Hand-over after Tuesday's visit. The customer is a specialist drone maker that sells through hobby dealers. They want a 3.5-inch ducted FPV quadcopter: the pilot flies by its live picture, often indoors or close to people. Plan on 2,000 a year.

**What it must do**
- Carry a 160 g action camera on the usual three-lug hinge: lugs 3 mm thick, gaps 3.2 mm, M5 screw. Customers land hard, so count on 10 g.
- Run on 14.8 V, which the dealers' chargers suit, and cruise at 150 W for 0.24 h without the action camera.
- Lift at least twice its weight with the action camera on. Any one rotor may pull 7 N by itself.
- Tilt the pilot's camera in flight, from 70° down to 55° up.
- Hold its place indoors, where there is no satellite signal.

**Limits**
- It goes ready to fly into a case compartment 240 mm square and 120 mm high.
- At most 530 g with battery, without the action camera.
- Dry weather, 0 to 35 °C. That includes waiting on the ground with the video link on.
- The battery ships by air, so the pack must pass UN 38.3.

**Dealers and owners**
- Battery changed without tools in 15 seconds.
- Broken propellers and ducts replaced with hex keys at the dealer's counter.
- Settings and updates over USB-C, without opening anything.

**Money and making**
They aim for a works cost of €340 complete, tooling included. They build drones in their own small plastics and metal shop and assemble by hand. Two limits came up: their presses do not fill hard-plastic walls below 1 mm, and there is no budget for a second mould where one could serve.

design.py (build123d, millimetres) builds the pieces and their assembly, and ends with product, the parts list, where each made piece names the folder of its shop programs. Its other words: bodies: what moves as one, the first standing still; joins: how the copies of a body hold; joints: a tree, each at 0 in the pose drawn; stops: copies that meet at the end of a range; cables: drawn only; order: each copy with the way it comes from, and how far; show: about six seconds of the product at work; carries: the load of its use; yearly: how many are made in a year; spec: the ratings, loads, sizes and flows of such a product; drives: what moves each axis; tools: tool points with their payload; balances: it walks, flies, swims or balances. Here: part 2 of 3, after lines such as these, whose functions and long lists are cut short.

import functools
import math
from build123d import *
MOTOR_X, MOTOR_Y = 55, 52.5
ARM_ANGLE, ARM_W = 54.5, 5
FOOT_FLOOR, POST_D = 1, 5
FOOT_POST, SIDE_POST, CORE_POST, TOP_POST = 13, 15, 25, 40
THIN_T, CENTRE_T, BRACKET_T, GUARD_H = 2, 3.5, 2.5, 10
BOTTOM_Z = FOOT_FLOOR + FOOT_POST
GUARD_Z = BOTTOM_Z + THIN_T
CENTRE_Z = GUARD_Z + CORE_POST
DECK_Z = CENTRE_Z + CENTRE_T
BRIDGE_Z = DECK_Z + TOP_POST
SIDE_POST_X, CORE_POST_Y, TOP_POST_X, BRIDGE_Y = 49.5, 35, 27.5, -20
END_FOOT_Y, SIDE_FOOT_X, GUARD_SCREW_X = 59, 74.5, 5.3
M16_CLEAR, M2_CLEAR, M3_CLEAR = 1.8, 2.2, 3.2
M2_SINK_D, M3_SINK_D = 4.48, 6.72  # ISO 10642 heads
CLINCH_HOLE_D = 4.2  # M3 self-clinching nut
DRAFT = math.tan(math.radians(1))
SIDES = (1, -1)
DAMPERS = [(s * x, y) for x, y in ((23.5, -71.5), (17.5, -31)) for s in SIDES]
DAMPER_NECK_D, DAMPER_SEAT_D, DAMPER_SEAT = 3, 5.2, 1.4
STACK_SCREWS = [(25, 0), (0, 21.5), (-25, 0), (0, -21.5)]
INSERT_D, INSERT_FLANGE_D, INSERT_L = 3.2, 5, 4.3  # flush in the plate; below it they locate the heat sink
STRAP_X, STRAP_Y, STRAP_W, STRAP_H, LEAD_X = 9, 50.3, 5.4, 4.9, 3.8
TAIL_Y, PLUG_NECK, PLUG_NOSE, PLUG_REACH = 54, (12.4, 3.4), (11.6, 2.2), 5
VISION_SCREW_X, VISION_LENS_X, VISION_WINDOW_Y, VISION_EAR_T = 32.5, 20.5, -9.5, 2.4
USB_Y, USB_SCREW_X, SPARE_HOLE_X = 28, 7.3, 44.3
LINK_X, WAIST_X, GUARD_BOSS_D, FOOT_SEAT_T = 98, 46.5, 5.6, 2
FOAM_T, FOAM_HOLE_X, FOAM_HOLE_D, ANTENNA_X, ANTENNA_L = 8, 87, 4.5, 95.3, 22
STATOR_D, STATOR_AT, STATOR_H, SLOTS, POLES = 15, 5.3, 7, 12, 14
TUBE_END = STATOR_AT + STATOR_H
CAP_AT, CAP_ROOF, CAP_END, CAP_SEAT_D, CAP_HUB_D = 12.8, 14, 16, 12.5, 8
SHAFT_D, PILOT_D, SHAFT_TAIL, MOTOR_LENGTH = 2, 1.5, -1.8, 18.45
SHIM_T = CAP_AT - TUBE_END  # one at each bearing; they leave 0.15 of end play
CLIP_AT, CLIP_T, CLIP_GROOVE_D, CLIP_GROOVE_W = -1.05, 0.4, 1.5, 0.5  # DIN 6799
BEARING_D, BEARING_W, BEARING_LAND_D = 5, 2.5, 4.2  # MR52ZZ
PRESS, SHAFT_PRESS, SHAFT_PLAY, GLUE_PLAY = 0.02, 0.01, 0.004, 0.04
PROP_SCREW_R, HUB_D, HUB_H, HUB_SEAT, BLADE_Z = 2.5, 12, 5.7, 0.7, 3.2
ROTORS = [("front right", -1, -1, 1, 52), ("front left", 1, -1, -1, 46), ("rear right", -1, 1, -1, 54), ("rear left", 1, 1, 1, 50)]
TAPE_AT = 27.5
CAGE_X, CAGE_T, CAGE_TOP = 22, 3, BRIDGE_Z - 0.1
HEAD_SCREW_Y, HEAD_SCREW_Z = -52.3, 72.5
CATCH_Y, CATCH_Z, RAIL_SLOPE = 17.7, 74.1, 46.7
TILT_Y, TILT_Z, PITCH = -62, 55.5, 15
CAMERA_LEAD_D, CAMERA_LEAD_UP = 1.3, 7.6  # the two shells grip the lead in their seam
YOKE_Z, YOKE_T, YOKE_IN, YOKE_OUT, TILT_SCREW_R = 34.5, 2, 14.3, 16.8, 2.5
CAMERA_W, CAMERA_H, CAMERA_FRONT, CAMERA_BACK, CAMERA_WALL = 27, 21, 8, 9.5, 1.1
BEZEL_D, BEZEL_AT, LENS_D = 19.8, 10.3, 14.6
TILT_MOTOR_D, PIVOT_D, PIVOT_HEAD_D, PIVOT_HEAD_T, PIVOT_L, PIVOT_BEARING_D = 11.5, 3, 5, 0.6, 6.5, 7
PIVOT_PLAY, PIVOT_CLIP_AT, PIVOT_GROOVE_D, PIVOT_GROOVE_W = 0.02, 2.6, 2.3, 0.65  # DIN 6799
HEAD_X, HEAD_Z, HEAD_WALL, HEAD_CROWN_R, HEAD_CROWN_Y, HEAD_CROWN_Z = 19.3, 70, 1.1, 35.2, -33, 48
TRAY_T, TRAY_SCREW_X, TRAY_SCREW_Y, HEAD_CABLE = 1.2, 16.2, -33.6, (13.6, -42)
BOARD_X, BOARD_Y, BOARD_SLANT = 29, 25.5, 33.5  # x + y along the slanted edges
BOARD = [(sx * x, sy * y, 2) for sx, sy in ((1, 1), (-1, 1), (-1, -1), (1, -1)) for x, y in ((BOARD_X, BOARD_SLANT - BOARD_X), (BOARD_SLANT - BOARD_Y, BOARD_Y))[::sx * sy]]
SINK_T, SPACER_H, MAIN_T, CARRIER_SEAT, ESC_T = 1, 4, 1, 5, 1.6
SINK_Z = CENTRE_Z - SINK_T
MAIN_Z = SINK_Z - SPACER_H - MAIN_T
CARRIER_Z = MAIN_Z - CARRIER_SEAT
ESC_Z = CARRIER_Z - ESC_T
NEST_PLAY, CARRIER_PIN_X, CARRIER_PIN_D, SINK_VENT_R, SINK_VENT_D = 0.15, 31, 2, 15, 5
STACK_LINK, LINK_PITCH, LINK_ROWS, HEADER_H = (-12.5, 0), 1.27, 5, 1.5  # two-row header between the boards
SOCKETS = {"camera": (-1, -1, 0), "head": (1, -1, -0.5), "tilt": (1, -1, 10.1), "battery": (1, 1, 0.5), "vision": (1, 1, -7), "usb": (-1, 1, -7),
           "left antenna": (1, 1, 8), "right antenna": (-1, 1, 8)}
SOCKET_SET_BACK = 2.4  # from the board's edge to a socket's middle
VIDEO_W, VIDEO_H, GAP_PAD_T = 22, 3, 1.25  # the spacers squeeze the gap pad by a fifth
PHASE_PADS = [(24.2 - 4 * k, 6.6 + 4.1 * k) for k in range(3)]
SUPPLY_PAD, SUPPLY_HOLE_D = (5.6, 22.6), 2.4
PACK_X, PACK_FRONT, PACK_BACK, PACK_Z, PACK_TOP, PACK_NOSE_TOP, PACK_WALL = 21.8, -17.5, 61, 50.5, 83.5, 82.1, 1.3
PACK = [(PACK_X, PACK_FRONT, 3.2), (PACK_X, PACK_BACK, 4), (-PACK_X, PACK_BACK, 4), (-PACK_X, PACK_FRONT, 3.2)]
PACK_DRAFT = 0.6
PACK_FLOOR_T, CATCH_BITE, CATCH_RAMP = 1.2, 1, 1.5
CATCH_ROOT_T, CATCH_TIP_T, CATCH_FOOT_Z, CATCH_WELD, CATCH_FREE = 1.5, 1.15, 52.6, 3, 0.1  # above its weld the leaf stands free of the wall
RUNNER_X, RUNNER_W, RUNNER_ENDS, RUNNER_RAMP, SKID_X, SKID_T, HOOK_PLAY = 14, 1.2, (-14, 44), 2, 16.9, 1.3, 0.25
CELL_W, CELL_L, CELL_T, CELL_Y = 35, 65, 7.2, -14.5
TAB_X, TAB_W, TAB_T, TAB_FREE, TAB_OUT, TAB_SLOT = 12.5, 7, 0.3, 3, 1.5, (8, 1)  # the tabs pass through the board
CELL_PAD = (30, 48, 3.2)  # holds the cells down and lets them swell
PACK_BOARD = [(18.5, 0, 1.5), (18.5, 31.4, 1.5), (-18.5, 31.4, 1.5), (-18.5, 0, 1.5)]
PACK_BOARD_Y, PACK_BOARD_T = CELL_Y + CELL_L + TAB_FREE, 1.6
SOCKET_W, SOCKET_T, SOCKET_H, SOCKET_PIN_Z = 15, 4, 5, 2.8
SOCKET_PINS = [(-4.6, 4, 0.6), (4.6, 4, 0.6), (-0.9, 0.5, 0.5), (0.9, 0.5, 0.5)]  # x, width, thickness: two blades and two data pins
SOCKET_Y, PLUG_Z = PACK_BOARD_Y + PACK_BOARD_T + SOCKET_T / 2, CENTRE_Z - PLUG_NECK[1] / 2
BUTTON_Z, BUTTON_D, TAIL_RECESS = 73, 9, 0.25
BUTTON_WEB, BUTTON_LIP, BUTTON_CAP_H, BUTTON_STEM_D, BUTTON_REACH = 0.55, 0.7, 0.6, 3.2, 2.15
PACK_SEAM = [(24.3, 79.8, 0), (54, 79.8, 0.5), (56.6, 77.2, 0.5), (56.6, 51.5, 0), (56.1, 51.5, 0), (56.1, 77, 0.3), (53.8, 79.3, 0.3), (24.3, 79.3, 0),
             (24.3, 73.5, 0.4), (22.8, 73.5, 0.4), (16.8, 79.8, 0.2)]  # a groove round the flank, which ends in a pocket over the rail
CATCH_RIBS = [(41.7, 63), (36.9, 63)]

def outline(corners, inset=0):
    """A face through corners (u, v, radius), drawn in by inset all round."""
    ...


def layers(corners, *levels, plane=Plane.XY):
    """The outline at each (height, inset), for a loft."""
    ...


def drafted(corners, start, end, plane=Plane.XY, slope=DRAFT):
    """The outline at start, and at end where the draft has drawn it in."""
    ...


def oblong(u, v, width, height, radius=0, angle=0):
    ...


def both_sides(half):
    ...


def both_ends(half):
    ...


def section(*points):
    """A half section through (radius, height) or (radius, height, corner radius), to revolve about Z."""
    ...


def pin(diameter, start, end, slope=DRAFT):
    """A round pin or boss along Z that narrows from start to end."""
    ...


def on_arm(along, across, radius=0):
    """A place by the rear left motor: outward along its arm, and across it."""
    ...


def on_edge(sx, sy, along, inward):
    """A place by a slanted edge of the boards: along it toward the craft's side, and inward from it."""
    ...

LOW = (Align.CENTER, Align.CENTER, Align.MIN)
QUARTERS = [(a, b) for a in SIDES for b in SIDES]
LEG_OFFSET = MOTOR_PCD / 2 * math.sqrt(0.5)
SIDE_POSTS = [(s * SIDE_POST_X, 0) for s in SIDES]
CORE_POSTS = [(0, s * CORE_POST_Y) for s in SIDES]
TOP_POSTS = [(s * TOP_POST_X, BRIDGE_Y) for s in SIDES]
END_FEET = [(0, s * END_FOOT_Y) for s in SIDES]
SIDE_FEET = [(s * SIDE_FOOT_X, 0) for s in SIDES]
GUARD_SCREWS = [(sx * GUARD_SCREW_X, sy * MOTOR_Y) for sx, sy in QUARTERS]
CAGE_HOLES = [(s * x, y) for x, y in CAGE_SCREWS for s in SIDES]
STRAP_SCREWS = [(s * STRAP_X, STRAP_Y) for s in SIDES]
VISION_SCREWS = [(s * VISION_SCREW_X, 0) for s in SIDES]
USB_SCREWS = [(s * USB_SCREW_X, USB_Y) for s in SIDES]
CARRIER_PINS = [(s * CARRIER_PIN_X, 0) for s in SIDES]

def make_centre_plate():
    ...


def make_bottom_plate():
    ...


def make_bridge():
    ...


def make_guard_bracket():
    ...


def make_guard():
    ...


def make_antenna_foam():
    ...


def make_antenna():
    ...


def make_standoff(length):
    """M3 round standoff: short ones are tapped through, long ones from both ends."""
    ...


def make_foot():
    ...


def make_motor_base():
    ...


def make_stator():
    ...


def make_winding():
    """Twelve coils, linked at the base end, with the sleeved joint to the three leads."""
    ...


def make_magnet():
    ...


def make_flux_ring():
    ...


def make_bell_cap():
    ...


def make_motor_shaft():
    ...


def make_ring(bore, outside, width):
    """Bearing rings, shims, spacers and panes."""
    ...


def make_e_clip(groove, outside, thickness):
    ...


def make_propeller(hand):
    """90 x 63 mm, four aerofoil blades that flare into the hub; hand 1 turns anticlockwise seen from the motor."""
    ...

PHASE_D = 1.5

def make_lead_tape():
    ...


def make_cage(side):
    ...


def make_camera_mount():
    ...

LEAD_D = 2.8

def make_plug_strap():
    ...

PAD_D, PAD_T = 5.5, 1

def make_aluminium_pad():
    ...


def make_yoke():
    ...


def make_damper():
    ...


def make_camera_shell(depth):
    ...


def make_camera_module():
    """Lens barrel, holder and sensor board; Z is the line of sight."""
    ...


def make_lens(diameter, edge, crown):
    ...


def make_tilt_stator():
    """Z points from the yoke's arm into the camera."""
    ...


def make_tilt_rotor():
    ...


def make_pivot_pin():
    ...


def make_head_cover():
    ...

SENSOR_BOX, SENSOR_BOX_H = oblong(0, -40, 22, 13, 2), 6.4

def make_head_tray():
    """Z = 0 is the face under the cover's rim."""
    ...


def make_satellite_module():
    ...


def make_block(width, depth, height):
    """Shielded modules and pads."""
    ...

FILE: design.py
# ---- Boards, their carrier and the heat sink
def make_board(thickness):
    with BuildPart() as board:
        extrude(outline(BOARD), thickness)
        with Locations(*STACK_SCREWS):
            Hole(M2_CLEAR / 2)
    return board.part


def make_speed_controller_board():
    with BuildPart() as board:
        add(make_board(ESC_T))
        with Locations(*[(s * SUPPLY_PAD[0], SUPPLY_PAD[1]) for s in SIDES]):
            Hole(SUPPLY_HOLE_D / 2)
    return board.part


def make_stack_header():
    with BuildPart() as header:
        Box(3.4, LINK_ROWS * LINK_PITCH, HEADER_H, align=LOW)
        with GridLocations(LINK_PITCH, LINK_PITCH, 2, LINK_ROWS):
            Box(0.4, 0.4, HEADER_H + 2.8, align=LOW)
    return header.part


def make_stack_socket():
    with BuildPart() as socket:
        Box(3.1, LINK_ROWS * LINK_PITCH + 0.4, CARRIER_SEAT - HEADER_H, align=LOW)
        with GridLocations(LINK_PITCH, LINK_PITCH, 2, LINK_ROWS):
            Box(0.45, 0.45, 3, align=LOW, mode=Mode.SUBTRACT)
    return socket.part


def make_camera_socket():
    """Its mouth faces +X."""
    with BuildPart() as socket:
        Box(3.6, 11.4, 1.8, align=LOW)
        with Locations((1.8, 0, 0.9)):
            Box(4, 8.6, 1.35, mode=Mode.SUBTRACT)
    return socket.part


def make_antenna_jack():
    """MMCX, bore 2.41; its mouth faces +X."""
    with BuildPart() as jack:
        Box(3.6, 3.8, 3.4, align=LOW)
        with Locations((1.8, 0, 1.7)):
            Cylinder(2.41 / 2, 5, rotation=(0, 90, 0), mode=Mode.SUBTRACT)
    return jack.part


def sink_shapes():
    """The sheet's outline, then its holes: for the inserts, for the carrier's pins, and vents beside the video module."""
    rim = both_sides([(2.2, 31, 1.5), (2.2, 26.5, 1), (9, 26.5, 2), (CARRIER_PIN_X + 2.5, 2, 2), (CARRIER_PIN_X + 2.5, -2, 2), (9, -26.5, 2)])
    vents = [(sx * SINK_VENT_R * math.cos(math.radians(30)), sy * SINK_VENT_R * math.sin(math.radians(30))) for sx, sy in QUARTERS]
    holes = ((STACK_SCREWS, INSERT_D + 0.2), (CARRIER_PINS, CARRIER_PIN_D), (vents, SINK_VENT_D))
    return [outline(rim)] + [Face(Wire.make_circle(diameter / 2, Plane((x, y, 0)))) for places, diameter in holes for x, y in places]


def make_heat_sink():
    rim, *holes = sink_shapes()
    with BuildPart() as sink:
        extrude(rim, SINK_T)
        extrude(holes, SINK_T, mode=Mode.SUBTRACT)
    return sink.part


CARRIER_H = SINK_Z - CARRIER_Z - 0.2  # the spacers, not the carrier, bear on the heat sink


@functools.cache
def carrier_body():
    """Its wall ends under the main board's sockets; a horn at each side goes on up to a pin in the heat sink."""
    with BuildPart() as body:
        loft(layers(BOARD, (-ESC_T, -1.7), (CARRIER_H, -1.7 + (CARRIER_H + ESC_T) * DRAFT)), ruled=True)
        loft(layers(BOARD, (0, -NEST_PLAY), (CARRIER_H, -NEST_PLAY - CARRIER_H * DRAFT)), ruled=True, mode=Mode.SUBTRACT)
        loft(drafted(oblong(0, 0, 2 * BOARD_X - 1, 60), CARRIER_H, CARRIER_SEAT + MAIN_T - 0.2, slope=0.1), ruled=True, mode=Mode.SUBTRACT)
        for x, y in STACK_SCREWS:
            seat = oblong(math.hypot(x, y) + 1.2, 0, 7.2, 4.8, 2.2)
            seat = [(u, v, r if u < math.hypot(x, y) else 0) for u, v, r in seat]
            loft(drafted(seat, 0, CARRIER_SEAT, Plane.XY.rotated((0, 0, math.degrees(math.atan2(y, x))))), ruled=True)
        with Locations(*STACK_SCREWS):
            Hole(M2_CLEAR / 2)
        with Locations(*CARRIER_PINS):
            add(pin(3.2, -ESC_T, CARRIER_H))
            add(pin(CARRIER_PIN_D - 0.1, CARRIER_H, CARRIER_H + SINK_T + 0.1, 0.12))
    return body.part


def make_board_carrier():
    with BuildPart() as carrier:
        add(carrier_body())
        loft(layers(BOARD, (0, -NEST_PLAY), (-ESC_T + 0.5, -NEST_PLAY - 0.02), (-ESC_T, -NEST_PLAY - 0.35)), ruled=True, mode=Mode.SUBTRACT)
        x, y = PHASE_PADS[1]
        for sx, sy in QUARTERS:
            loft(drafted(oblong(sx * (x + 1.9), sy * (y + 1.9), 16, 4.4, 0, -sx * sy * 45), -ESC_T, 3, slope=0.1), ruled=True, mode=Mode.SUBTRACT)
        for s in SIDES:
            loft(drafted(oblong(s * SUPPLY_PAD[0], BOARD_Y + 1, 4.8, 4.4), -ESC_T, 3.6, slope=0.1), ruled=True, mode=Mode.SUBTRACT)
    return carrier.part


# ---- Downward sensors, whose Z points down from the bottom plate, and the USB socket
VISION_H, VISION_BARREL_H, VISION_BARREL_D, VISION_BORE_D, VISION_LENS_D = 3.8, 6, 17.8, 9.4, 4
VISION_PANE = (11, 11, 0.8)


@functools.cache
def vision_body(wall=0):
    with BuildPart() as body:
        plan = both_sides([(VISION_LENS_X, 7.6, 0), (VISION_LENS_X, -7.6, 0), (12.2, -17.2, 6)])
        loft(layers(plan, (0, wall), (VISION_H - wall, wall + 0.4)), ruled=True)
        pad = both_sides([(7.9, 0.2, 1.6), (7.9, 6, 3), (5.6, 10.6, 2)])
        loft(layers(pad, (0, wall), (VISION_H + 0.8 - wall, wall + 0.4)), ruled=True)
        r = VISION_BARREL_D / 2 - wall
        rim = section((0, 0), (r, 0), (r - 0.4, VISION_H - wall), (0, VISION_H - wall)) if wall else \
            section((0, 0), (r, 0), (r - 0.6, VISION_BARREL_H, 0.5), (r - 1.8, VISION_BARREL_H), (r - 3, VISION_BARREL_H - 1), (0, VISION_BARREL_H - 1))
        with GridLocations(2 * VISION_LENS_X, 1, 2, 1):
            add(Solid.revolve(rim, 360, Axis.Z))
        if not wall:
            for s in SIDES:
                ear = both_ends([(s * 25, 7, 0), (s * (VISION_SCREW_X + 3.4), 2.2, 3)])
                with BuildPart():  # a rim stands round the screw's head
                    loft(drafted(ear, 0, VISION_EAR_T + 1, slope=0.06), ruled=True)
                    loft(layers(ear, (VISION_EAR_T, 1.35), (VISION_EAR_T + 1, 1.25)), ruled=True, mode=Mode.SUBTRACT)
            w, h, _ = VISION_PANE
            loft(drafted(oblong(0, VISION_WINDOW_Y, 2 * w + 3.6, h + 2.4, 6), VISION_H, VISION_H + 0.3, slope=0.4), ruled=True)  # bezel
    return body.part


def vision_pane(side, inset=0):
    w, h, _ = VISION_PANE
    return outline([(u, v, 5 if u * side > 1 else 0.3) for u, v, _ in oblong(side * (w / 2 + 0.6), VISION_WINDOW_Y, w, h)], inset)


def make_vision_housing():
    with BuildPart() as housing:
        add(vision_body())
        add(vision_body(1.15), mode=Mode.SUBTRACT)
        with GridLocations(2 * VISION_LENS_X, 1, 2, 1):
            Hole(VISION_BORE_D / 2)
        with Locations(*VISION_SCREWS):
            Hole(M2_CLEAR / 2)
        extrude([vision_pane(s) for s in SIDES], VISION_H + 0.5, mode=Mode.SUBTRACT)
    return housing.part


def make_vision_module():
    """Two cameras and the infrared range sensor on one board, with the socket that stands up through the plate."""
    with BuildPart() as module:
        extrude(outline(both_sides([(25.5, 4.6, 2), (25.5, -4.6, 2), (15, -6, 0), (10, -14.5, 2)])), 0.8)
        with GridLocations(2 * VISION_LENS_X, 1, 2, 1):
            Cylinder((VISION_BORE_D - GLUE_PLAY) / 2, VISION_BARREL_H - 1.6, align=LOW)
        with BuildSketch(Plane.XY.offset(VISION_BARREL_H - 1.6)):  # each lens's fluted focusing ring
            with GridLocations(2 * VISION_LENS_X, 1, 2, 1):
                Circle(3.7)
                Circle(VISION_LENS_D / 2 + 0.1, mode=Mode.SUBTRACT)
                with PolarLocations(3.9, 8):
                    Circle(0.7, mode=Mode.SUBTRACT)
        extrude(amount=0.7)
        extrude(outline(oblong(0, VISION_WINDOW_Y, 14, 6, 0.5)), 2.4)
        extrude(outline(oblong(0, -3, 14, 10, 0.5)), -THIN_T - 1)
    return module.part


def make_vision_pane():
    with BuildPart() as pane:
        extrude(Pos(0, -VISION_WINDOW_Y) * vision_pane(1, GLUE_PLAY / 2), VISION_PANE[2])
    return pane.part


def make_usb_socket():
    """USB Type-C receptacle, mouth 8.34 x 2.56; Z = 0 lies on the plate, and Z points up."""
    with BuildPart() as socket:
        extrude(outline(oblong(0, 0, 2 * USB_SCREW_X + 3.4, 3.4, 1.65)), 4.4)
        extrude(Plane.XY.offset(-THIN_T) * outline(oblong(0, 0, 8.94, 3.26, 1.55)), 8.5)
        extrude(Plane.XY.offset(-THIN_T) * outline(oblong(0, 0, 8.34, 2.56, 1.25)), 6.2, mode=Mode.SUBTRACT)
        extrude(Plane.XY.offset(-0.4) * outline(oblong(0, 0, 6.7, 0.7)), 5)
        with GridLocations(2 * USB_SCREW_X, 1, 2, 1):
            Hole(1)
    return socket.part


# ---- Battery
PACK_SLOPE = math.tan(math.radians(PACK_DRAFT))


def pack_side(side):
    """The case's inner wall, with (y, z) as its coordinates on the left side and (-y, z) on the right."""
    plane = Plane((side * (PACK_X - PACK_WALL), 0, PACK_Z), x_dir=(0, side, 0), z_dir=(side, 0, PACK_SLOPE))
    return Plane(plane.origin - plane.y_dir * PACK_Z, plane.x_dir, plane.z_dir)


def handed(corners, side):
    return [(side * u, v, r) for u, v, r in corners]


def catch_openings(play=0):
    """The two finger ribs, then the barb."""
    return [oblong(y, z, 14 + play, 1.8 + play, 0.5, -RAIL_SLOPE) for y, z in CATCH_RIBS] + [oblong(CATCH_Y, CATCH_Z, 5.6 + play, 2 + play, 0.3, -RAIL_SLOPE)]


@functools.cache
def pack_body(wall=0):
    shoulder, bevel = PACK_TOP - 3 - 0.4 * wall, 3 - 0.6 * wall
    lean = wall + (shoulder - PACK_Z) * PACK_SLOPE
    with BuildPart() as body:
        loft(layers(PACK, (PACK_Z, wall), (shoulder, lean), (shoulder + bevel, lean + bevel)), ruled=True)
        with Locations((0, PACK_FRONT, PACK_NOSE_TOP - wall)):
            Box(60, 2 * (7.5 + wall), 5, align=LOW, mode=Mode.SUBTRACT)  # the nose passes under the camera mount
    return body.part


@functools.cache
def pack_skin():
    with BuildPart() as skin:
        add(pack_body())
        for panel in ([(-16, 55, 2), (16, 55, 2), (16, 12, 1), (-16, 40, 1)], [(-16, 35, 1), (16, 7, 1), (16, -7.5, 2), (-16, -7.5, 2)]):
            loft(layers(panel, (PACK_TOP - 0.3, 0.3), (PACK_TOP, 0)), ruled=True, mode=Mode.SUBTRACT)
        for s in SIDES:
            recess = handed([(21, 60.5, 2), (18, 57, 2), (-9.5, 57, 2), (-13.5, 61.5, 2), (-13.5, 75, 2), (6.5, 75, 2)], s)
            loft(layers(recess, (PACK_WALL - 0.3, 0.5), (PACK_WALL + 0.1, 0), plane=pack_side(s)), ruled=True, mode=Mode.SUBTRACT)
            pad = handed([(52.6, 56, 1), (40.4, 56, 1), (26.8, 70.4, 1), (39, 70.4, 1.5)], s)
            loft(layers(pad, (PACK_WALL - 0.2, 0), (PACK_WALL + 0.8, 0.5), plane=pack_side(s)), ruled=True)
            extrude(pack_side(s).offset(PACK_WALL - 0.25) * outline(handed(PACK_SEAM, s)), 1, dir=(s, 0, 0), mode=Mode.SUBTRACT)
        tail = Plane((0, PACK_BACK, PACK_Z), x_dir=(-1, 0, 0), z_dir=(0, 1, PACK_SLOPE))
        loft(layers(oblong(0, 15.5, 32, 26, 2), (-TAIL_RECESS, 0.4), (0.1, 0), plane=tail), ruled=True, mode=Mode.SUBTRACT)
    return skin.part


@functools.cache
def pack_room():
    """The case's inside, with a guide each side for the board's top corners."""
    with BuildPart() as room:
        add(pack_body(PACK_WALL))
        for s, way in QUARTERS:
            guide = oblong(s * 19.5, PACK_BOARD_Y + PACK_BOARD_T / 2 + way * (PACK_BOARD_T / 2 + 0.7), 5, 1.25)
            loft(drafted(guide, PACK_TOP, PACK_TOP - 9.5, slope=PACK_SLOPE), ruled=True, mode=Mode.SUBTRACT)
    return room.part


def make_battery_case():
    with BuildPart() as case:
        add(pack_skin())
        add(pack_room(), mode=Mode.SUBTRACT)
        for s in SIDES:
            for opening in catch_openings(0.3):
                extrude(pack_side(s).offset(-0.5) * outline(handed(opening, s)), 4, dir=(s, 0, 0), mode=Mode.SUBTRACT)
        with Locations((0, PACK_BACK, BUTTON_Z)):
            Cylinder(BUTTON_D / 2, 5, rotation=(90, 0, 0), mode=Mode.SUBTRACT)  # button
    return case.part


def make_battery_catch(side):
    """A tapered leaf behind the case's wall, welded to it at the foot: pressing its ribs draws the barb out of the rail."""
    top = 78.6
    leaf = outline(handed([(51.5, CATCH_FOOT_Z, 1), (51.5, 57, 2), (36, 72.5, 3), (16.5, top, 1.5), (12.8, 75.2, 1.5), (18.5, 69.5, 2), (27.5, 67.5, 3),
                           (42, CATCH_FOOT_Z, 1)], side))
    *ribs, barb = catch_openings()
    tip = CAGE_X + CATCH_BITE - (PACK_X - PACK_WALL - (CATCH_Z - PACK_Z) * PACK_SLOPE)
    with BuildPart() as catch:
        extrude(leaf, -CATCH_FREE - CATCH_ROOT_T)
        split(bisect_by=Plane((0, CATCH_FOOT_Z, -CATCH_FREE - CATCH_ROOT_T), z_dir=(0, CATCH_TIP_T - CATCH_ROOT_T, top - CATCH_FOOT_Z)))
        with Locations((0, CATCH_FOOT_Z + CATCH_WELD, -CATCH_FREE)):
            Box(120, 30, 1, align=(Align.CENTER, Align.MIN, Align.MIN), mode=Mode.SUBTRACT)
        for rib in ribs:
            loft(layers(handed(rib, side), (-CATCH_FREE, 0), (PACK_WALL + 1.5, 0.15)), ruled=True)
        land = oblong(CATCH_Y + 0.5, CATCH_Z + 0.5, 5.4, 0.5, 0.2, -RAIL_SLOPE)
        loft([*layers(handed(barb, side), (-CATCH_FREE, 0), (tip - CATCH_RAMP, 0.03)), *layers(handed(land, side), (tip, 0))], ruled=True)
    return catch.part


def make_battery_floor():
    deck, inner, outer, (nose, tail) = DECK_Z - PACK_Z, RUNNER_X - RUNNER_W / 2, RUNNER_X + RUNNER_W / 2, RUNNER_ENDS
    runner = [(inner - 0.1, -PACK_FLOOR_T, 0), (inner, deck, 0), (SKID_X, deck, 0), (SKID_X, deck + SKID_T - 0.05, 0), (outer, deck + SKID_T, 0), (outer, -PACK_FLOOR_T, 0)]
    ramp = [(nose - 0.1, -PACK_FLOOR_T, 0), (nose, deck + RUNNER_RAMP * math.tan(math.radians(30)), 0), (nose + RUNNER_RAMP, deck, 0), (tail, deck, 0), (tail + 0.1, -PACK_FLOOR_T, 0)]
    with BuildPart() as floor:
        extrude([Plane.XZ * outline(handed(runner, s)) for s in SIDES], PACK_BACK, both=True)  # runners with skids
        extrude(Plane.YZ * outline(ramp), PACK_X, both=True, mode=Mode.INTERSECT)
        loft(layers(PACK, (0, 0), (-0.6, 0.02), (-PACK_FLOOR_T, 0.6)), ruled=True)
        for s in SIDES:
            loft(drafted(oblong(s * (PACK_X - PACK_WALL - 0.65), 18, 1.1, 60, 0.3), 0, 1.5), ruled=True)  # locating lips
        extrude(outline(oblong(0, SOCKET_Y + SOCKET_T / 2, SOCKET_W + 0.3, 2 * SOCKET_T + 0.3, 0.3)), -PACK_FLOOR_T, mode=Mode.SUBTRACT)  # the socket slides in from behind
    return floor.part


def make_cell():
    with BuildPart() as cell:
        extrude(Plane.XZ * outline(oblong(0, CELL_T / 2, CELL_W, CELL_T, 1.5)), CELL_L, dir=(0, 1, 0))
        with Locations(*[(s * TAB_X, CELL_L, CELL_T / 2) for s in SIDES]):
            Box(TAB_W, TAB_FREE + PACK_BOARD_T + TAB_OUT, TAB_T, align=(Align.CENTER, Align.MIN, Align.CENTER))
    return cell.part


TAB_ROWS = [(k + 0.5) * CELL_T + (TAB_SLOT[1] - TAB_T) / 2 for k in range(4)]  # each tab lies on its slot's lower wall
SOCKET_HOLES = [(-x, width + 0.4, thickness + 0.4) for x, width, thickness in SOCKET_PINS]


def make_battery_board():
    """Plated slots take the cells' tabs and the socket's pins, which are soldered on the far side."""
    slots = [(s * TAB_X, y, *TAB_SLOT) for y in TAB_ROWS for s in SIDES] + [(x, SOCKET_PIN_Z, width, height) for x, width, height in SOCKET_HOLES]
    with BuildPart() as board:
        with BuildSketch():
            add(outline(PACK_BOARD))
            for x, y, width, height in slots:
                with Locations((x, y)):
                    if width > height:
                        SlotOverall(width, height, mode=Mode.SUBTRACT)
                    else:
                        Circle(height / 2, mode=Mode.SUBTRACT)
        extrude(amount=PACK_BOARD_T)
    return board.part


def make_battery_socket():
    """Soldered through the board, it stands out under the tail as a lug, whose mouth meets the plug as the battery slides home."""
    floor, front, face = PACK_Z - PACK_FLOOR_T, TAIL_Y + 0.4, PACK_BOARD_Y + PACK_BOARD_T
    lug = lambda width: outline(oblong(0, (front + PACK_BACK) / 2, width, PACK_BACK - front, 1.5))
    with BuildPart() as socket:
        extrude(Plane.XY.offset(floor) * outline(oblong(0, SOCKET_Y, SOCKET_W, SOCKET_T, 0.5)), PACK_FLOOR_T + SOCKET_H)
        for x, width, thickness in SOCKET_PINS:
            with Locations((x, face, PACK_Z + SOCKET_PIN_Z)):
                Box(width, PACK_BOARD_T + 1, thickness, align=(Align.CENTER, Align.MAX, Align.CENTER))
        extrude(Plane.XY.offset(floor) * lug(30), -8)
        extrude(Plane.XY.offset(floor) * lug(17), PLUG_Z - 2.5 - floor)
        mouth = layers(oblong(0, PLUG_Z, *PLUG_NOSE, 0.5), (-front, -0.7), (-front - 0.8, -0.1), (-front - PLUG_REACH - 0.4, -0.1), plane=Plane.XZ)
        loft(mouth, ruled=True, mode=Mode.SUBTRACT)
    return socket.part


def make_battery_plug():
    """Its neck lies in the strap, and a flange at each end takes the push and pull of the battery."""
    flange = STRAP_W / 2 + 0.1
    with BuildPart() as plug:
        extrude(Plane.XZ.offset(-STRAP_Y) * outline(oblong(0, 0, *PLUG_NECK, 0.6)), flange, both=True)
        for s in SIDES:
            extrude(Plane.XZ.offset(-STRAP_Y - s * flange) * outline(oblong(0, -0.6, PLUG_NECK[0] + 2, PLUG_NECK[1] + 1.2, 0.6)), TAIL_Y - STRAP_Y - flange, dir=(0, s, 0))
        loft(layers(oblong(0, 0, *PLUG_NOSE, 0.5), (-TAIL_Y, 0), (0.5 - TAIL_Y - PLUG_REACH, 0), (-TAIL_Y - PLUG_REACH, 0.25), plane=Plane.XZ), ruled=True)
    return plug.part


def make_battery_button():
    """Z points out of the case's rear wall, from its inner face. Flange and lip grip the wall; the cap and its stem spring back on a thin web."""
    neck, stem, wall = BUTTON_D / 2 + 0.05, BUTTON_STEM_D / 2, PACK_WALL - TAIL_RECESS
    room, flange, lip, face = neck - 0.7, neck + 1.2, BUTTON_D / 2 + BUTTON_LIP, wall + BUTTON_WEB
    with BuildPart() as button:
        revolve(section((0, -BUTTON_REACH), (1.1, -BUTTON_REACH), (stem, -0.7), (stem, wall, 0.3), (room, wall, 0.3), (room, -0.7), (flange, -0.7), (flange, 0),
                        (neck, 0), (neck, wall), (lip, wall), (lip, face, 0.3), (stem + 0.3, face), (stem + 0.1, face + BUTTON_CAP_H, 0.5), (0, face + BUTTON_CAP_H)))
    return button.part


# ---- Screws and nuts
SCREW_HEADS = {("button", 2): (3.5, 1.1, 1.3), ("button", 3): (5.7, 1.65, 2), ("sunk", 2): (M2_SINK_D, 1.24, 1.3), ("sunk", 3): (M3_SINK_D, 1.86, 2),
               ("cap", 1.6): (3, 1.6, 1.5), ("cap", 2): (3.8, 2, 1.5)}


def make_screw(head, d, length):
    across, high, key = SCREW_HEADS[head, d]
    r, tip = d / 2, [(0, -length), (0.38 * d, -length), (d / 2, 0.12 * d - length)]
    top = 0 if head == "sunk" else high
    crown_points = {"button": [(r, 0), (across / 2, 0), (across / 2, 0.15 * high), (0.4 * across, 0.75 * high, 0.3 * across), (0.2 * across, high)],
                    "sunk": [(r, -high), (across / 2, 0)], "cap": [(r, 0), (across / 2, 0), (across / 2, 0.9 * high), (0.46 * across, high)]}
    with BuildPart() as screw:
        revolve(section(*tip, *crown_points[head], (0, top)))
        with BuildSketch(Plane.XY.offset(top)):
            RegularPolygon(key / 2, 6, major_radius=False)
        extrude(amount=-0.6 * high, mode=Mode.SUBTRACT)
    return screw.part


def make_m2_nut():
    with BuildPart() as nut:
        with BuildSketch():
            RegularPolygon(2, 6, major_radius=False, rotation=90)
        extrude(amount=1.6)
        revolve(section((1, 0), (2, 0), (2.4, 0.25), (2.4, 1.35), (2, 1.6), (1, 1.6)), mode=Mode.INTERSECT)
    return nut.part


def make_press_nut():
    with BuildPart() as nut:
        revolve(section((1.5, -0.9), (CLINCH_HOLE_D / 2, -0.9), (CLINCH_HOLE_D / 2, 0), (3.15, 0), (3.15, 1.5), (1.5, 1.5)))
    return nut.part


def make_stack_insert():
    """Z = 0 is the flange's top."""
    r, flange = INSERT_D / 2, INSERT_FLANGE_D / 2
    with BuildPart() as insert:
        revolve(section((1, 0), (flange, 0), (flange, -DAMPER_SEAT), (r, -DAMPER_SEAT), (r, 0.2 - INSERT_L), (r - 0.2, -INSERT_L), (1, -INSERT_L)))
    return insert.part


# ---- Places
FLIP = Rot(0, 180, 0)


def above(places, z):
    return [Pos(x, y, z) for x, y in places]


def below(places, z):
    return [Pos(x, y, z) * FLIP for x, y in places]


def facing(origin, way, across):
    return Plane(origin, x_dir=across, z_dir=way).location


def inward(sx, sy):
    """The angle from a motor toward the middle, along its arm."""
    return math.degrees(math.atan2(-sy * math.sin(math.radians(ARM_ANGLE)), -sx * math.cos(math.radians(ARM_ANGLE))))


def seated(socket):
    sx, sy, along = SOCKETS[socket]
    return Pos(*on_edge(sx, sy, along, SOCKET_SET_BACK), MAIN_Z + MAIN_T) * Rot(0, 0, math.degrees(math.atan2(sy, sx)))


STATORS = [Pos(sx * MOTOR_X, sy * MOTOR_Y, CENTRE_Z) * Rot(0, 0, inward(sx, sy)) * Rot(180, 0, 0) for _, sx, sy, _, _ in ROTORS]
BELLS = [Pos(sx * MOTOR_X, sy * MOTOR_Y, CENTRE_Z) * Rot(0, 0, angle + 45) * Rot(180, 0, 0) for _, sx, sy, _, angle in ROTORS]
HUB_Z = CENTRE_Z - CAP_END - HUB_H
HUBS = [(hand, Pos(sx * MOTOR_X, sy * MOTOR_Y, HUB_Z) * Rot(0, 0, angle)) for _, sx, sy, hand, angle in ROTORS]
BEARINGS = [stator * Pos(0, 0, h) for stator in STATORS for h in (0, TUBE_END - BEARING_W)]
GUARDS = [Pos(0, 0, GUARD_Z) * Rot(0, 0, angle) for angle in (0, 180)]
SIGHT_BACK = (0, math.cos(math.radians(PITCH)), -math.sin(math.radians(PITCH)))
SIGHT = facing((0, TILT_Y, TILT_Z), -Vector(SIGHT_BACK), (1, 0, 0))
TILT_MOTOR = facing((YOKE_IN, TILT_Y, TILT_Z), (-1, 0, 0), (0, 1, 0))

PIVOT = facing((-YOKE_OUT, TILT_Y, TILT_Z), (1, 0, 0), (0, 1, 0))
VISION = Pos(0, 0, BOTTOM_Z) * FLIP
BUTTON_Y = PACK_BACK - PACK_WALL - (BUTTON_Z - PACK_Z) * PACK_SLOPE

if __name__ == "__main__":
    posts = {length: make_standoff(length) for length in (FOOT_POST, SIDE_POST, CORE_POST, TOP_POST)}
    guard, foam, antenna, foot, bracket = make_guard(), make_antenna_foam(), make_antenna(), make_foot(), make_guard_bracket()
    base, stator, winding, magnet, flux_ring = make_motor_base(), make_stator(), make_winding(), make_magnet(), make_flux_ring()
    cap, shaft, clip, tape = make_bell_cap(), make_motor_shaft(), make_e_clip(CLIP_GROOVE_D, 4, CLIP_T), make_lead_tape()
    inner_ring, outer_ring, shim = make_ring(SHAFT_D, 3.1, BEARING_W), make_ring(3.15, BEARING_D, BEARING_W), make_ring(SHAFT_D, 2.9, SHIM_T)
    propellers = {hand: make_propeller(hand) for hand in SIDES}
    damper, pad, spacer, cell = make_damper(), make_aluminium_pad(), make_ring(2.25, 4.35, SPACER_H), make_cell()
    vision_lens, pane = make_lens(VISION_LENS_D, 0.4, 0.4), make_vision_pane()
    m3x6, m3x8, m3x16, sunk_m3x8 = make_screw("button", 3, 6), make_screw("button", 3, 8), make_screw("button", 3, 16), make_screw("sunk", 3, 8)
    m2x6, m2x8, sunk_m2x6 = make_screw("button", 2, 6), make_screw("button", 2, 8), make_screw("sunk", 2, 6)
    m2x10, m2x16, m16x5, m16x8 = make_screw("cap", 2, 10), make_screw("cap", 2, 16), make_screw("cap", 1.6, 5), make_screw("cap", 1.6, 8)
    m2_nut, press_nut, insert, jack = make_m2_nut(), make_press_nut(), make_stack_insert(), make_antenna_jack()
    assembly = Compound(children=[
        Pos(0, 0, CENTRE_Z) * make_centre_plate(),  # Centre plate-1
        Pos(0, 0, BOTTOM_Z) * make_bottom_plate(),  # Bottom plate-1
        Pos(0, BRIDGE_Y, BRIDGE_Z) * make_bridge(),  # Bridge-1
        Pos(0, BRIDGE_Y, BRIDGE_Z) * make_camera_mount(),  # Camera mount-1
        *[place * guard for place in GUARDS],  # Guard
        *[place * Pos(0, 0, 1.5) * foam for place in GUARDS],  # Antenna foam
        *[place * Pos(ANTENNA_X, 0, 1.7) * antenna for place in GUARDS],  # Antenna
        *[Pos(0, s * MOTOR_Y, GUARD_Z + GUARD_H) * bracket for s in SIDES],  # Guard bracket
        *[place * posts[FOOT_POST] for place in above(END_FEET, FOOT_FLOOR)],  # Standoff 13
        *[place * posts[SIDE_POST] for place in above(SIDE_FEET, FOOT_FLOOR) + above(SIDE_POSTS, GUARD_Z + GUARD_H)],  # Standoff 15
        *[place * posts[CORE_POST] for place in above(CORE_POSTS, GUARD_Z)],  # Standoff 25
        *[place * posts[TOP_POST] for place in above(TOP_POSTS, DECK_Z)],  # Standoff 40
        *[place * foot for place in above(END_FEET + SIDE_FEET, 0)],  # Foot
        *[place * base for place in STATORS],  # Motor base
        *[place * stator for place in STATORS],  # Stator
        *[place * winding for place in STATORS],  # Winding
        *[place * outer_ring for place in BEARINGS],  # Motor bearing outer ring
        *[place * inner_ring for place in BEARINGS],  # Motor bearing inner ring
        *[place * shaft for place in BELLS],  # Motor shaft
        *[place * cap for place in BELLS],  # Bell cap
        *[place * flux_ring for place in BELLS],  # Flux ring
        *[place * Rot(0, 0, 360 * k / POLES) * magnet for place in BELLS for k in range(POLES)],  # Magnet
        *[place * Pos(0, 0, h) * shim for place in BELLS for h in (TUBE_END, -SHIM_T)],  # Shaft shim
        *[place * Pos(0, 0, CLIP_AT) * clip for place in BELLS],  # Shaft clip
        *[place * propellers[1] for hand, place in HUBS if hand > 0],  # Propeller CCW
        *[place * propellers[-1] for hand, place in HUBS if hand < 0],  # Propeller CW
        *[place * Pos(TAPE_AT, 0, 0) * Rot(180, 0, 0) * tape for place in STATORS],  # Lead tape
        Pos(0, 0, 0) * make_cage(1),  # Cage left-1
        Pos(0, 0, 0) * make_cage(-1),  # Cage right-1
        *[place * pad for place in below(CAGE_HOLES[4:], CENTRE_Z)],  # Aluminium pad
        Pos(0, STRAP_Y, CENTRE_Z - STRAP_H) * make_plug_strap(),  # Plug strap-1
        Pos(0, 0, YOKE_Z) * make_yoke(),  # Yoke-1
        *[place * damper for place in above(DAMPERS, CENTRE_Z)],  # Damper
        SIGHT * make_camera_shell(CAMERA_FRONT),  # Camera front shell-1
        SIGHT * Rot(180, 0, 0) * make_camera_shell(CAMERA_BACK),  # Camera rear shell-1
        SIGHT * make_camera_module(),  # Camera module-1
        SIGHT * Pos(0, 0, BEZEL_AT - 0.6) * make_lens(12.3, 0.4, 1.3),  # Camera lens-1
        TILT_MOTOR * make_tilt_stator(),  # Tilt motor stator-1
        TILT_MOTOR * make_tilt_rotor(),  # Tilt motor rotor-1
        PIVOT * make_pivot_pin(),  # Pivot pin-1
        PIVOT * Pos(0, 0, PIVOT_CLIP_AT) * make_e_clip(PIVOT_GROOVE_D, 6, 0.6),  # Pivot clip-1
        PIVOT * Pos(0, 0, PIVOT_L - 3) * make_ring(PIVOT_D, 4.3, 3),  # Pivot bearing inner ring-1
        PIVOT * Pos(0, 0, PIVOT_L - 3) * make_ring(4.35, PIVOT_BEARING_D, 3),  # Pivot bearing outer ring-1
        Pos(0, 0, 0) * make_head_cover(),  # Head cover-1
        Pos(0, 0, HEAD_Z) * make_head_tray(),  # Head tray-1
        Pos(0, 0, HEAD_Z) * make_satellite_module(),  # Satellite module-1
        Pos(0, SENSOR_BOX[0][1] + 6.5, HEAD_Z - 5.5) * make_block(16, 9, 5.5),  # Inertial unit-1
        Pos(0, 0, SINK_Z) * make_heat_sink(),  # Heat sink-1
        *[place * spacer for place in above(STACK_SCREWS, MAIN_Z + MAIN_T)],  # Board spacer
        Pos(0, 0, MAIN_Z) * make_board(MAIN_T),  # Main board-1
        Pos(0, 0, MAIN_Z + MAIN_T) * Rot(0, 0, 45) * make_block(VIDEO_W, VIDEO_W, VIDEO_H),  # Video module-1
        Pos(0, 0, SINK_Z - GAP_PAD_T) * Rot(0, 0, 45) * make_block(VIDEO_W, VIDEO_W, GAP_PAD_T),  # Gap pad-1
        seated("camera") * make_camera_socket(),  # Camera socket-1
        *[seated(f"{side} antenna") * jack for side in ("left", "right")],  # Antenna jack
        Pos(*STACK_LINK, CARRIER_Z + HEADER_H) * make_stack_socket(),  # Stack socket-1
        Pos(*STACK_LINK, CARRIER_Z) * make_stack_header(),  # Stack header-1
        Pos(0, 0, CARRIER_Z) * make_board_carrier(),  # Board carrier-1
        Pos(0, 0, ESC_Z) * make_speed_controller_board(),  # Speed controller board-1
        VISION * make_vision_housing(),  # Vision housing-1
        VISION * make_vision_module(),  # Vision module-1
        *[VISION * Pos(s * VISION_LENS_X, 0, VISION_BARREL_H - 1.6) * vision_lens for s in SIDES],  # Vision lens
        *[VISION * Pos(0, VISION_WINDOW_Y, VISION_H - VISION_PANE[2]) * Rot(0, 0, angle) * pane for angle in (0, 180)],  # Infrared window
        Pos(0, USB_Y, GUARD_Z) * make_usb_socket(),  # USB socket-1
        Pos(0, 0, 0) * make_battery_case(),  # Battery case-1
        Pos(0, 0, PACK_Z) * make_battery_floor(),  # Battery floor-1
        pack_side(1).location * make_battery_catch(1),  # Battery catch left-1
        pack_side(-1).location * make_battery_catch(-1),  # Battery catch right-1
        *[Pos(0, CELL_Y, PACK_Z + k * CELL_T) * cell for k in range(4)],  # Cell
        facing((0, PACK_BOARD_Y, PACK_Z), (0, 1, 0), (-1, 0, 0)) * make_battery_board(),  # Battery board-1
        Pos(0, 20, PACK_Z + 4 * CELL_T) * make_block(*CELL_PAD),  # Cell pad-1
        Pos(0, 0, 0) * make_battery_socket(),  # Battery socket-1
        Pos(0, 0, PLUG_Z) * make_battery_plug(),  # Battery plug-1
        facing((0, BUTTON_Y, BUTTON_Z), (0, 1, PACK_SLOPE), (1, 0, 0)) * make_battery_button(),  # Battery button-1
        *[place * m2x6 for place in above([(p.X, p.Y) for s in STATORS for p in ((s * Pos(a * LEG_OFFSET, b * LEG_OFFSET)).position for a, b in QUARTERS)], DECK_Z)],  # Motor screw
        *[place * Pos(s * PROP_SCREW_R, 0, CAP_END + HUB_H - HUB_SEAT) * m2x8 for place in BELLS for s in SIDES],  # Propeller screw
        *[place * m2x6 for place in below(VISION_SCREWS, BOTTOM_Z - VISION_EAR_T)],  # Vision screw
        *[place * sunk_m2x6 for place in below(USB_SCREWS, BOTTOM_Z)],  # USB screw
        *[place * m2x10 for place in below(STRAP_SCREWS, CENTRE_Z - STRAP_H)],  # Strap screw
        *[place * m2x16 for place in below(STACK_SCREWS, ESC_Z)],  # Stack screw
        *[place * m16x8 for place in below(CAGE_HOLES[:4], CENTRE_Z) + below(CAGE_HOLES[4:], CENTRE_Z - PAD_T)],  # Cage screw
        *[facing((s * (CAGE_X + 1.3), HEAD_SCREW_Y, HEAD_SCREW_Z), (s, 0, 0), (0, 1, 0)) * m16x8 for s in SIDES],  # Head screw
        *[place * m16x5 for place in below([(s * TRAY_SCREW_X, TRAY_SCREW_Y) for s in SIDES], HEAD_Z - TRAY_T)],  # Tray screw
        *[facing((YOKE_OUT, TILT_Y, TILT_Z + s * TILT_SCREW_R), (1, 0, 0), (0, 1, 0)) * m16x5 for s in SIDES],  # Tilt motor screw
        *[place * m3x6 for place in above(TOP_POSTS, BRIDGE_Z + THIN_T) + below(CORE_POSTS, BOTTOM_Z) + above(SIDE_FEET, GUARD_Z + FOOT_SEAT_T)],  # Screw M3x6
        *[place * m3x8 for place in below(TOP_POSTS, CENTRE_Z) + above(SIDE_POSTS, DECK_Z)],  # Screw M3x8
        *[place * m3x16 for place in below(GUARD_SCREWS + SIDE_POSTS, BOTTOM_Z)],  # Guard screw
        *[place * sunk_m3x8 for place in above(CORE_POSTS, DECK_Z) + above(END_FEET, GUARD_Z)],  # Countersunk screw
        *[place * m2_nut for place in above(VISION_SCREWS, GUARD_Z) + above(STRAP_SCREWS, DECK_Z)],  # Nut M2
        *[place * press_nut for place in above(GUARD_SCREWS, GUARD_Z + GUARD_H + BRACKET_T)],  # Press nut
        *[place * insert for place in above(STACK_SCREWS, DECK_Z)],  # Stack insert
    ])


# ---- The product
def made(name, material, finish, **more):
    return {name: {"folder": name.lower().replace(" ", "_"), "material": material, "finish": finish, **more}}


def bought(name, what, finish=None, grams=None, **more):
    return {name: {"bought": what, **({"finish": finish} if finish else {}), **({"grams": grams} if grams else {}), **more}}


def copies(name, first, last=None):
    """Copies 1 to first, or first to last."""
    return [f"{name}-{k}" for k in (range(first, last + 1) if last else range(1, first + 1))]


def thread(d, pitch, start, end, male=False):
    return {"male": male, "d": d, "pitch": pitch, "from": list(start), "to": list(end)}


def put(names, way=None, travel=0, **more):
    return {"put": [names] if isinstance(names, str) else names, **({"from": list(way), "travel": travel} if way else {}), **more}


UP, DOWN, LEFT, RIGHT, AHEAD, BEHIND = (0, 0, 1), (0, 0, -1), (1, 0, 0), (-1, 0, 0), (0, -1, 0), (0, 1, 0)
CARBON = "phenolic laminate"
BLACK, GREY = "#17181b plastic", "#5d6470 plastic"
PROPELLERS = [f"Propeller {'CCW' if hand > 0 else 'CW'}-{k // 2 + 1}" for k, (hand, _) in enumerate(HUBS)]
MOTOR_KIT = "frameless brushless outrunner motor 1507, 3750 KV, 12N14P, 16 V 31.7 A peak"
TILT_KIT = "brushless gimbal motor 1105 with two linear Hall sensors, 5 V 0.5 A"


def rotor_parts(k):
    return [f"Motor shaft-{k}", f"Bell cap-{k}", f"Flux ring-{k}", *copies("Magnet", POLES * (k - 1) + 1, POLES * k), *copies("Shaft shim", 2 * k - 1, 2 * k), f"Shaft clip-{k}",
            *copies("Motor bearing inner ring", 2 * k - 1, 2 * k), PROPELLERS[k - 1], *copies("Propeller screw", 2 * k - 1, 2 * k)]


def motor_joins(k):
    """Seats that are glued take retaining compound."""
    return [[f"Stator-{k}", f"Motor base-{k}", "glue"], *[[f"{name}-{k}", f"Bell cap-{k}", how] for name in ("Motor shaft", "Flux ring") for how in ("press", "glue")],
            [f"Shaft clip-{k}", f"Motor shaft-{k}", "snap"], [f"Lead tape-{k}", "Centre plate-1", "glue"],
            # The shaft is only a push fit in the inner rings, which their balls hold; it draws out once its clip is off
            *[[name, f"Motor shaft-{k}", "press"] for name in copies("Motor bearing inner ring", 2 * k - 1, 2 * k)],
            *[[name, f"Motor base-{k}", "glue"] for name in copies("Motor bearing outer ring", 2 * k - 1, 2 * k)],
            *[[name, f"Flux ring-{k}", "glue"] for name in copies("Magnet", POLES * (k - 1) + 1, POLES * k)]]


def motor_steps(k):
    bearing = lambda n: [f"Motor bearing outer ring-{n}", f"Motor bearing inner ring-{n}"]
    open_side = -(BELLS[k - 1] * Pos(1, 0, 0)).position + BELLS[k - 1].position
    return [{"group": f"bell {k}", "steps": [put(f"Bell cap-{k}"), put(f"Flux ring-{k}", UP, 12), put(copies("Magnet", POLES * (k - 1) + 1, POLES * k), UP, 12),
                                             put(f"Motor shaft-{k}", UP, 22), put(f"Shaft shim-{2 * k - 1}", UP, 16)]},
            {"group": f"motor {k}", "steps": [put(f"Motor base-{k}"), put(bearing(2 * k - 1), UP, 5), put(bearing(2 * k), DOWN, 5),
                                              put([f"Stator-{k}", f"Winding-{k}"], DOWN, 14), put(f"@bell {k}", DOWN, 16), put(f"Shaft shim-{2 * k}", UP, 4),
                                              put(f"Shaft clip-{k}", tuple(open_side), 12)]},
            put(f"@motor {k}", DOWN, 20)]


def lead(d, finish, *stations):
    """A cable through stations (point, direction), or (point, direction, body) where it is not on the frame."""
    return {"d": d, "finish": finish, "through": [[(*s, "frame")[2], list(s[0]), list(s[1])] for s in stations]}


def twin_lead(d, finish, apart, *stations):
    """Two strands side by side, each this far from the middle."""
    return [lead(d, finish, *[(tuple(Vector(at) + Vector(apart) * s), way) for at, way in stations]) for s in SIDES]


def plugged(socket, height=0.9, inward=0.7):
    """The station where a lead enters its socket on the main board."""
    sx, sy, along = SOCKETS[socket]
    return (*on_edge(sx, sy, along, inward), MAIN_Z + MAIN_T + height), (-sx, -sy, 0)


def phase_lead(sx, sy, k):
    across = (1 - k) * PHASE_D
    mirrored = lambda x, y, z: (sx * x, sy * y, z)
    arm = lambda along, z, spread=1: mirrored(*on_arm(along, across * spread)[:2], z)
    along = mirrored(-math.cos(math.radians(ARM_ANGLE)), -math.sin(math.radians(ARM_ANGLE)), 0)
    under, (x, y) = CENTRE_Z - PHASE_D / 2 - 0.05, PHASE_PADS[k]
    return lead(PHASE_D, "black rubber", (arm(-6.7, under - 0.4, 0.85), along), (arm(-14, under), along), (arm(-TAPE_AT - 3.5, under), along),
                (mirrored(x + 2.4, y + 2.4, CARRIER_Z + 1.1), mirrored(-0.7, -0.7, -0.25)), (mirrored(x, y, CARRIER_Z + PHASE_D / 2), mirrored(-0.7, -0.7, 0)))


def supply_lead(s):
    x, y = SUPPLY_PAD
    return lead(LEAD_D, "red rubber" if s > 0 else "black rubber", ((s * LEAD_X, STRAP_Y - STRAP_W / 2 - 1, PLUG_Z), AHEAD), ((s * LEAD_X, STRAP_Y - STRAP_W / 2 - 3, PLUG_Z), AHEAD),
                ((s * x, y + 4.5, CARRIER_Z + 1.7), (0, -1, -0.2)), ((s * x, y, CARRIER_Z + LEAD_D / 2), AHEAD))


def antenna_lead(s):
    mirrored = lambda x, y, z: (s * x, y, z)
    return lead(1.1, "black rubber", (mirrored(ANTENNA_X - 0.6, 0, GUARD_Z + 4.5), mirrored(-0.3, 0, -1)), (mirrored(FOAM_HOLE_X + 1, 0.6, GUARD_Z - 0.3), mirrored(-1, 0.15, 0)),
                (mirrored(SIDE_FOOT_X, 3.6, GUARD_Z - 0.7), mirrored(-1, 0, 0)), (mirrored(60, 3, GUARD_Z + 0.3), mirrored(-1, 0, 0.2)),
                (mirrored(52, 3.6, GUARD_Z + 1), mirrored(-1, 0.1, 0)), (mirrored(WAIST_X + 0.3, 4.4, GUARD_Z + 1), mirrored(-1, 0, 0)),
                (mirrored(41.5, 2.4, GUARD_Z + 1.1), mirrored(-1, -0.3, 0.1)), (mirrored(36.3, 2.2, 23), UP),
                (mirrored(35, 7, 34), mirrored(-0.3, 0.6, 0.7)), (mirrored(28.5, 13.3, 37.7), mirrored(-1, 0.15, 0)), plugged("left antenna" if s > 0 else "right antenna", 1.7))


def riser(socket):
    """From under the boards, up round the carrier's wall and into a socket."""
    sx, sy, along = SOCKETS[socket]
    return ((*on_edge(sx, sy, along, -1.6), ESC_Z - 1.1), (sx, sy, 0.8)), ((*on_edge(sx, sy, along, -4.6), CARRIER_Z + 2.6), UP), plugged(socket, inward=-0.6), plugged(socket)


UNDER_DECK = CENTRE_Z - 2.9
CAMERA_LEAD = [(tuple((SIGHT * Pos(x, up, 0)).position), RIGHT, "camera") for x, up in ((0, CAMERA_LEAD_UP - 1), (4 - CAMERA_W / 2, CAMERA_LEAD_UP), (-YOKE_IN, CAMERA_LEAD_UP))]
ON_MAIN_BOARD = ["Video module-1", "Camera socket-1", *copies("Antenna jack", 2), *copies("Board spacer", 4)]
CAMERA = ["Camera front shell-1", "Camera rear shell-1", "Camera module-1", "Camera lens-1", "Tilt motor rotor-1", "Pivot bearing outer ring-1"]

product = {
    "name": "3.5-inch ducted FPV quadcopter",
    "yearly": 2000,
    "pieces": {
        **made("Centre plate", CARBON, "#26272b plastic"), **made("Bottom plate", "FR4", "#35363b plastic"),  # glass-epoxy takes the landings
        **made("Bridge", CARBON, "#26272b plastic"), **made("Guard bracket", CARBON, "#26272b plastic"),
        **made("Guard", "PC", "#484b53 plastic"), **made("Antenna foam", "foam", "black foam"), **made("Foot", "TPU", "black rubber"),
        **made("Camera mount", "PETG", "#22262e plastic"), **made("Plug strap", "PETG", BLACK),  # both printed
        **{name: piece for length in (FOOT_POST, SIDE_POST, CORE_POST, TOP_POST) for name, piece in made(f"Standoff {length}", "aluminium 6061-T6", "black anodised").items()},
        **made("Aluminium pad", "aluminium 6061-T6", "aluminium"),
        **made("Motor base", "aluminium 7075-T6", "dark grey anodised"), **made("Bell cap", "aluminium 7075-T6", "#c0203a anodised"),
        **made("Flux ring", "free-cutting steel 11SMnPb30", "blackened steel"), **made("Motor shaft", "stainless steel 420", "steel"),
        **made("Propeller CCW", "PC", "#979ca9 plastic"), **made("Propeller CW", "PC", "#979ca9 plastic"),
        **made("Cage left", "PA6-GF30", GREY), **made("Cage right", "PA6-GF30", GREY),
        **made("Yoke", "PA6-GF30", BLACK), **made("Camera front shell", "PC-ABS", "#26272c plastic"), **made("Camera rear shell", "PC-ABS", "#26272c plastic"),
        **made("Pivot pin", "stainless steel 303", "steel"), **made("Head cover", "PC-ABS", BLACK), **made("Head tray", "PC-ABS", BLACK),
        **made("Heat sink", "aluminium 5052-H32", "aluminium"), **made("Board carrier", "PA6-GF30", BLACK),
        **made("Main board", "FR4", "black"), **made("Speed controller board", "FR4", "black"), **made("Battery board", "FR4", "green"),
        **made("Vision housing", "PC-ABS", "#222329 plastic"),
        **made("Battery case", "PC-ABS V0", "#2a2b31 plastic"), **made("Battery floor", "PC-ABS V0", "#2a2b31 plastic"),
        **made("Battery catch left", "PC-ABS V0", "#e07a1a plastic", flexible=True), **made("Battery catch right", "PC-ABS V0", "#e07a1a plastic", flexible=True),
        **made("Battery button", "silicone", "dark grey rubber"),
        **bought("Stator", MOTOR_KIT, "dark grey steel", 3.3), **bought("Winding", MOTOR_KIT, "copper", 2), **bought("Magnet", MOTOR_KIT, "nickel", 0.17),
        **bought("Motor bearing outer ring", "ball bearing MR52ZZ 2x5x2.5", "steel", 0.13), **bought("Motor bearing inner ring", "ball bearing MR52ZZ 2x5x2.5", "steel", 0.06),
        **bought("Shaft shim", "brass shim washer 2x2.9x0.5", "brass", 0.014), **bought("Shaft clip", "DIN6799 1.5"),
        **bought("Lead tape", "adhesive cloth tape 6 mm", "black fabric", 0.1, material="fabric"),
        **bought("Antenna", "printed dipole antenna 2.4 and 5.8 GHz with coaxial lead", "black plastic", 1.5),
        **bought("Damper", "silicone gimbal damper ball", "black rubber", 0.2, material="silicone"),
        **bought("Camera module", "camera module, 1/1.7 inch 4K sensor, f/2.8 lens, 155 degrees", "black plastic", 11),
        **bought("Camera lens", "camera module, 1/1.7 inch 4K sensor, f/2.8 lens, 155 degrees", "#0c1216 glass", 0.5, material="glass"),
        **bought("Tilt motor stator", TILT_KIT, "blackened steel", 1.8, threads=[thread(1.6, 0.35, (0, s * TILT_SCREW_R, 0), (0, s * TILT_SCREW_R, 3.4)) for s in SIDES]),
        **bought("Tilt motor rotor", TILT_KIT, "blackened steel", 1.7),
        **bought("Pivot bearing inner ring", "BEARING 683"), **bought("Pivot bearing outer ring", "BEARING 683"),
        **bought("Pivot clip", "DIN6799 2.3"),
        **bought("Satellite module", "GNSS receiver module with 18 mm ceramic patch antenna, 5 V", "#b9a58a plastic", 10),
        **bought("Inertial unit", "damped six-axis inertial module with barometer, 5 V", "steel", 4),
        **bought("Video module", "shielded video and radio link module, 2.4 and 5.8 GHz, 5 V 6 W, 2 W on stand-by", "steel", 9),
        **bought("Gap pad", "self-adhesive silicone thermal gap pad 22 x 22 x 1.25, 6 W/mK", "grey rubber", 1.8, material="silicone"),
        **bought("Board spacer", "tinned steel solder spacer for M2, 4.35 x 2.25 x 4", "steel", 0.34),
        **bought("Stack insert", "flanged knurled press-in insert M2, steel", "blackened steel", 0.3, threads=[thread(2, 0.4, (0, 0, 0), (0, 0, -INSERT_L))]),
        **bought("Stack header", "surface-mount pin header 2 x 5, pitch 1.27, 1 A a pin", "black plastic", 0.15),
        **bought("Stack socket", "surface-mount socket strip 2 x 5, pitch 1.27, 1 A a pin", "black plastic", 0.2),
        **bought("Camera socket", "shielded micro-coaxial socket, 20 ways, pitch 0.4, side entry", "steel", 0.15),
        **bought("Antenna jack", "MMCX jack, 50 ohms, side entry, surface mount", "brass", 0.3),
        **bought("Vision module", "downward stereo vision and infrared range module, 5 V", "black plastic", 6),
        **bought("Vision lens", "downward stereo vision and infrared range module, 5 V", "#4a4038 glass", 0.02, material="glass"),
        **bought("Infrared window", "infrared filter glass 11 x 11 x 0.8", "#a3a5ad plastic", 0.2, material="glass"),
        **bought("USB socket", "USB Type-C panel socket with lead", "steel", 1.6, threads=[thread(2, 0.4, (s * USB_SCREW_X, 0, 0), (s * USB_SCREW_X, 0, 4.4)) for s in SIDES]),
        **bought("Cell", "lithium-ion pouch cell 723565, 3.69 V, 2420 mAh, 20 C", "aluminium", 35),
        **bought("Cell pad", "self-adhesive EVA foam 30 x 48 x 3.2", "black foam", 0.3, material="foam"),
        **bought("Battery socket", "blade battery socket, 40 A, with data pins", "black plastic", 4),
        **bought("Battery plug", "blade battery plug, 40 A, with data pins and moulded leads", "black plastic", 2),
        # The motors' screws take removable thread locker. It would crack polycarbonate: screws through propellers, guards and housings go in dry, with a nylon patch
        **{name: piece for screw, length, lock in (("Motor screw", 6, ""), ("Propeller screw", 8, " with nylon patch"), ("Vision screw", 6, " with nylon patch"))
           for name, piece in bought(screw, f"button head socket screw M2x{length}{lock}", "steel", 0.2, threads=[thread(2, 0.4, (0, 0, 0), (0, 0, -length), True)]).items()},
        **bought("USB screw", "ISO10642 M2x6", "steel"), **bought("Strap screw", "ISO4762 M2x10"), **bought("Stack screw", "ISO4762 M2x16"),
        **bought("Cage screw", "ISO4762 M1.6x8", "steel"), **bought("Head screw", "ISO4762 M1.6x8", "blackened steel"),
        **bought("Tray screw", "ISO4762 M1.6x5", "blackened steel"), **bought("Tilt motor screw", "ISO4762 M1.6x5", "blackened steel"),
        **bought("Screw M3x6", "ISO7380 M3x6", "steel"), **bought("Screw M3x8", "ISO7380 M3x8", "steel"), **bought("Guard screw", "ISO7380 M3x16", "steel"),
        **bought("Countersunk screw", "ISO10642 M3x8", "steel"), **bought("Nut M2", "ISO4032 M2", "steel"), **bought("Press nut", "CLINCH M3", "steel"),
    },
    # The battery is counted with the frame; it slides out to the rear once both catches are pressed
    "bodies": {"frame": ["Centre plate-1"], **{f"{name} rotor": rotor_parts(k) for k, (name, *_) in enumerate(ROTORS, 1)}, "camera": CAMERA},
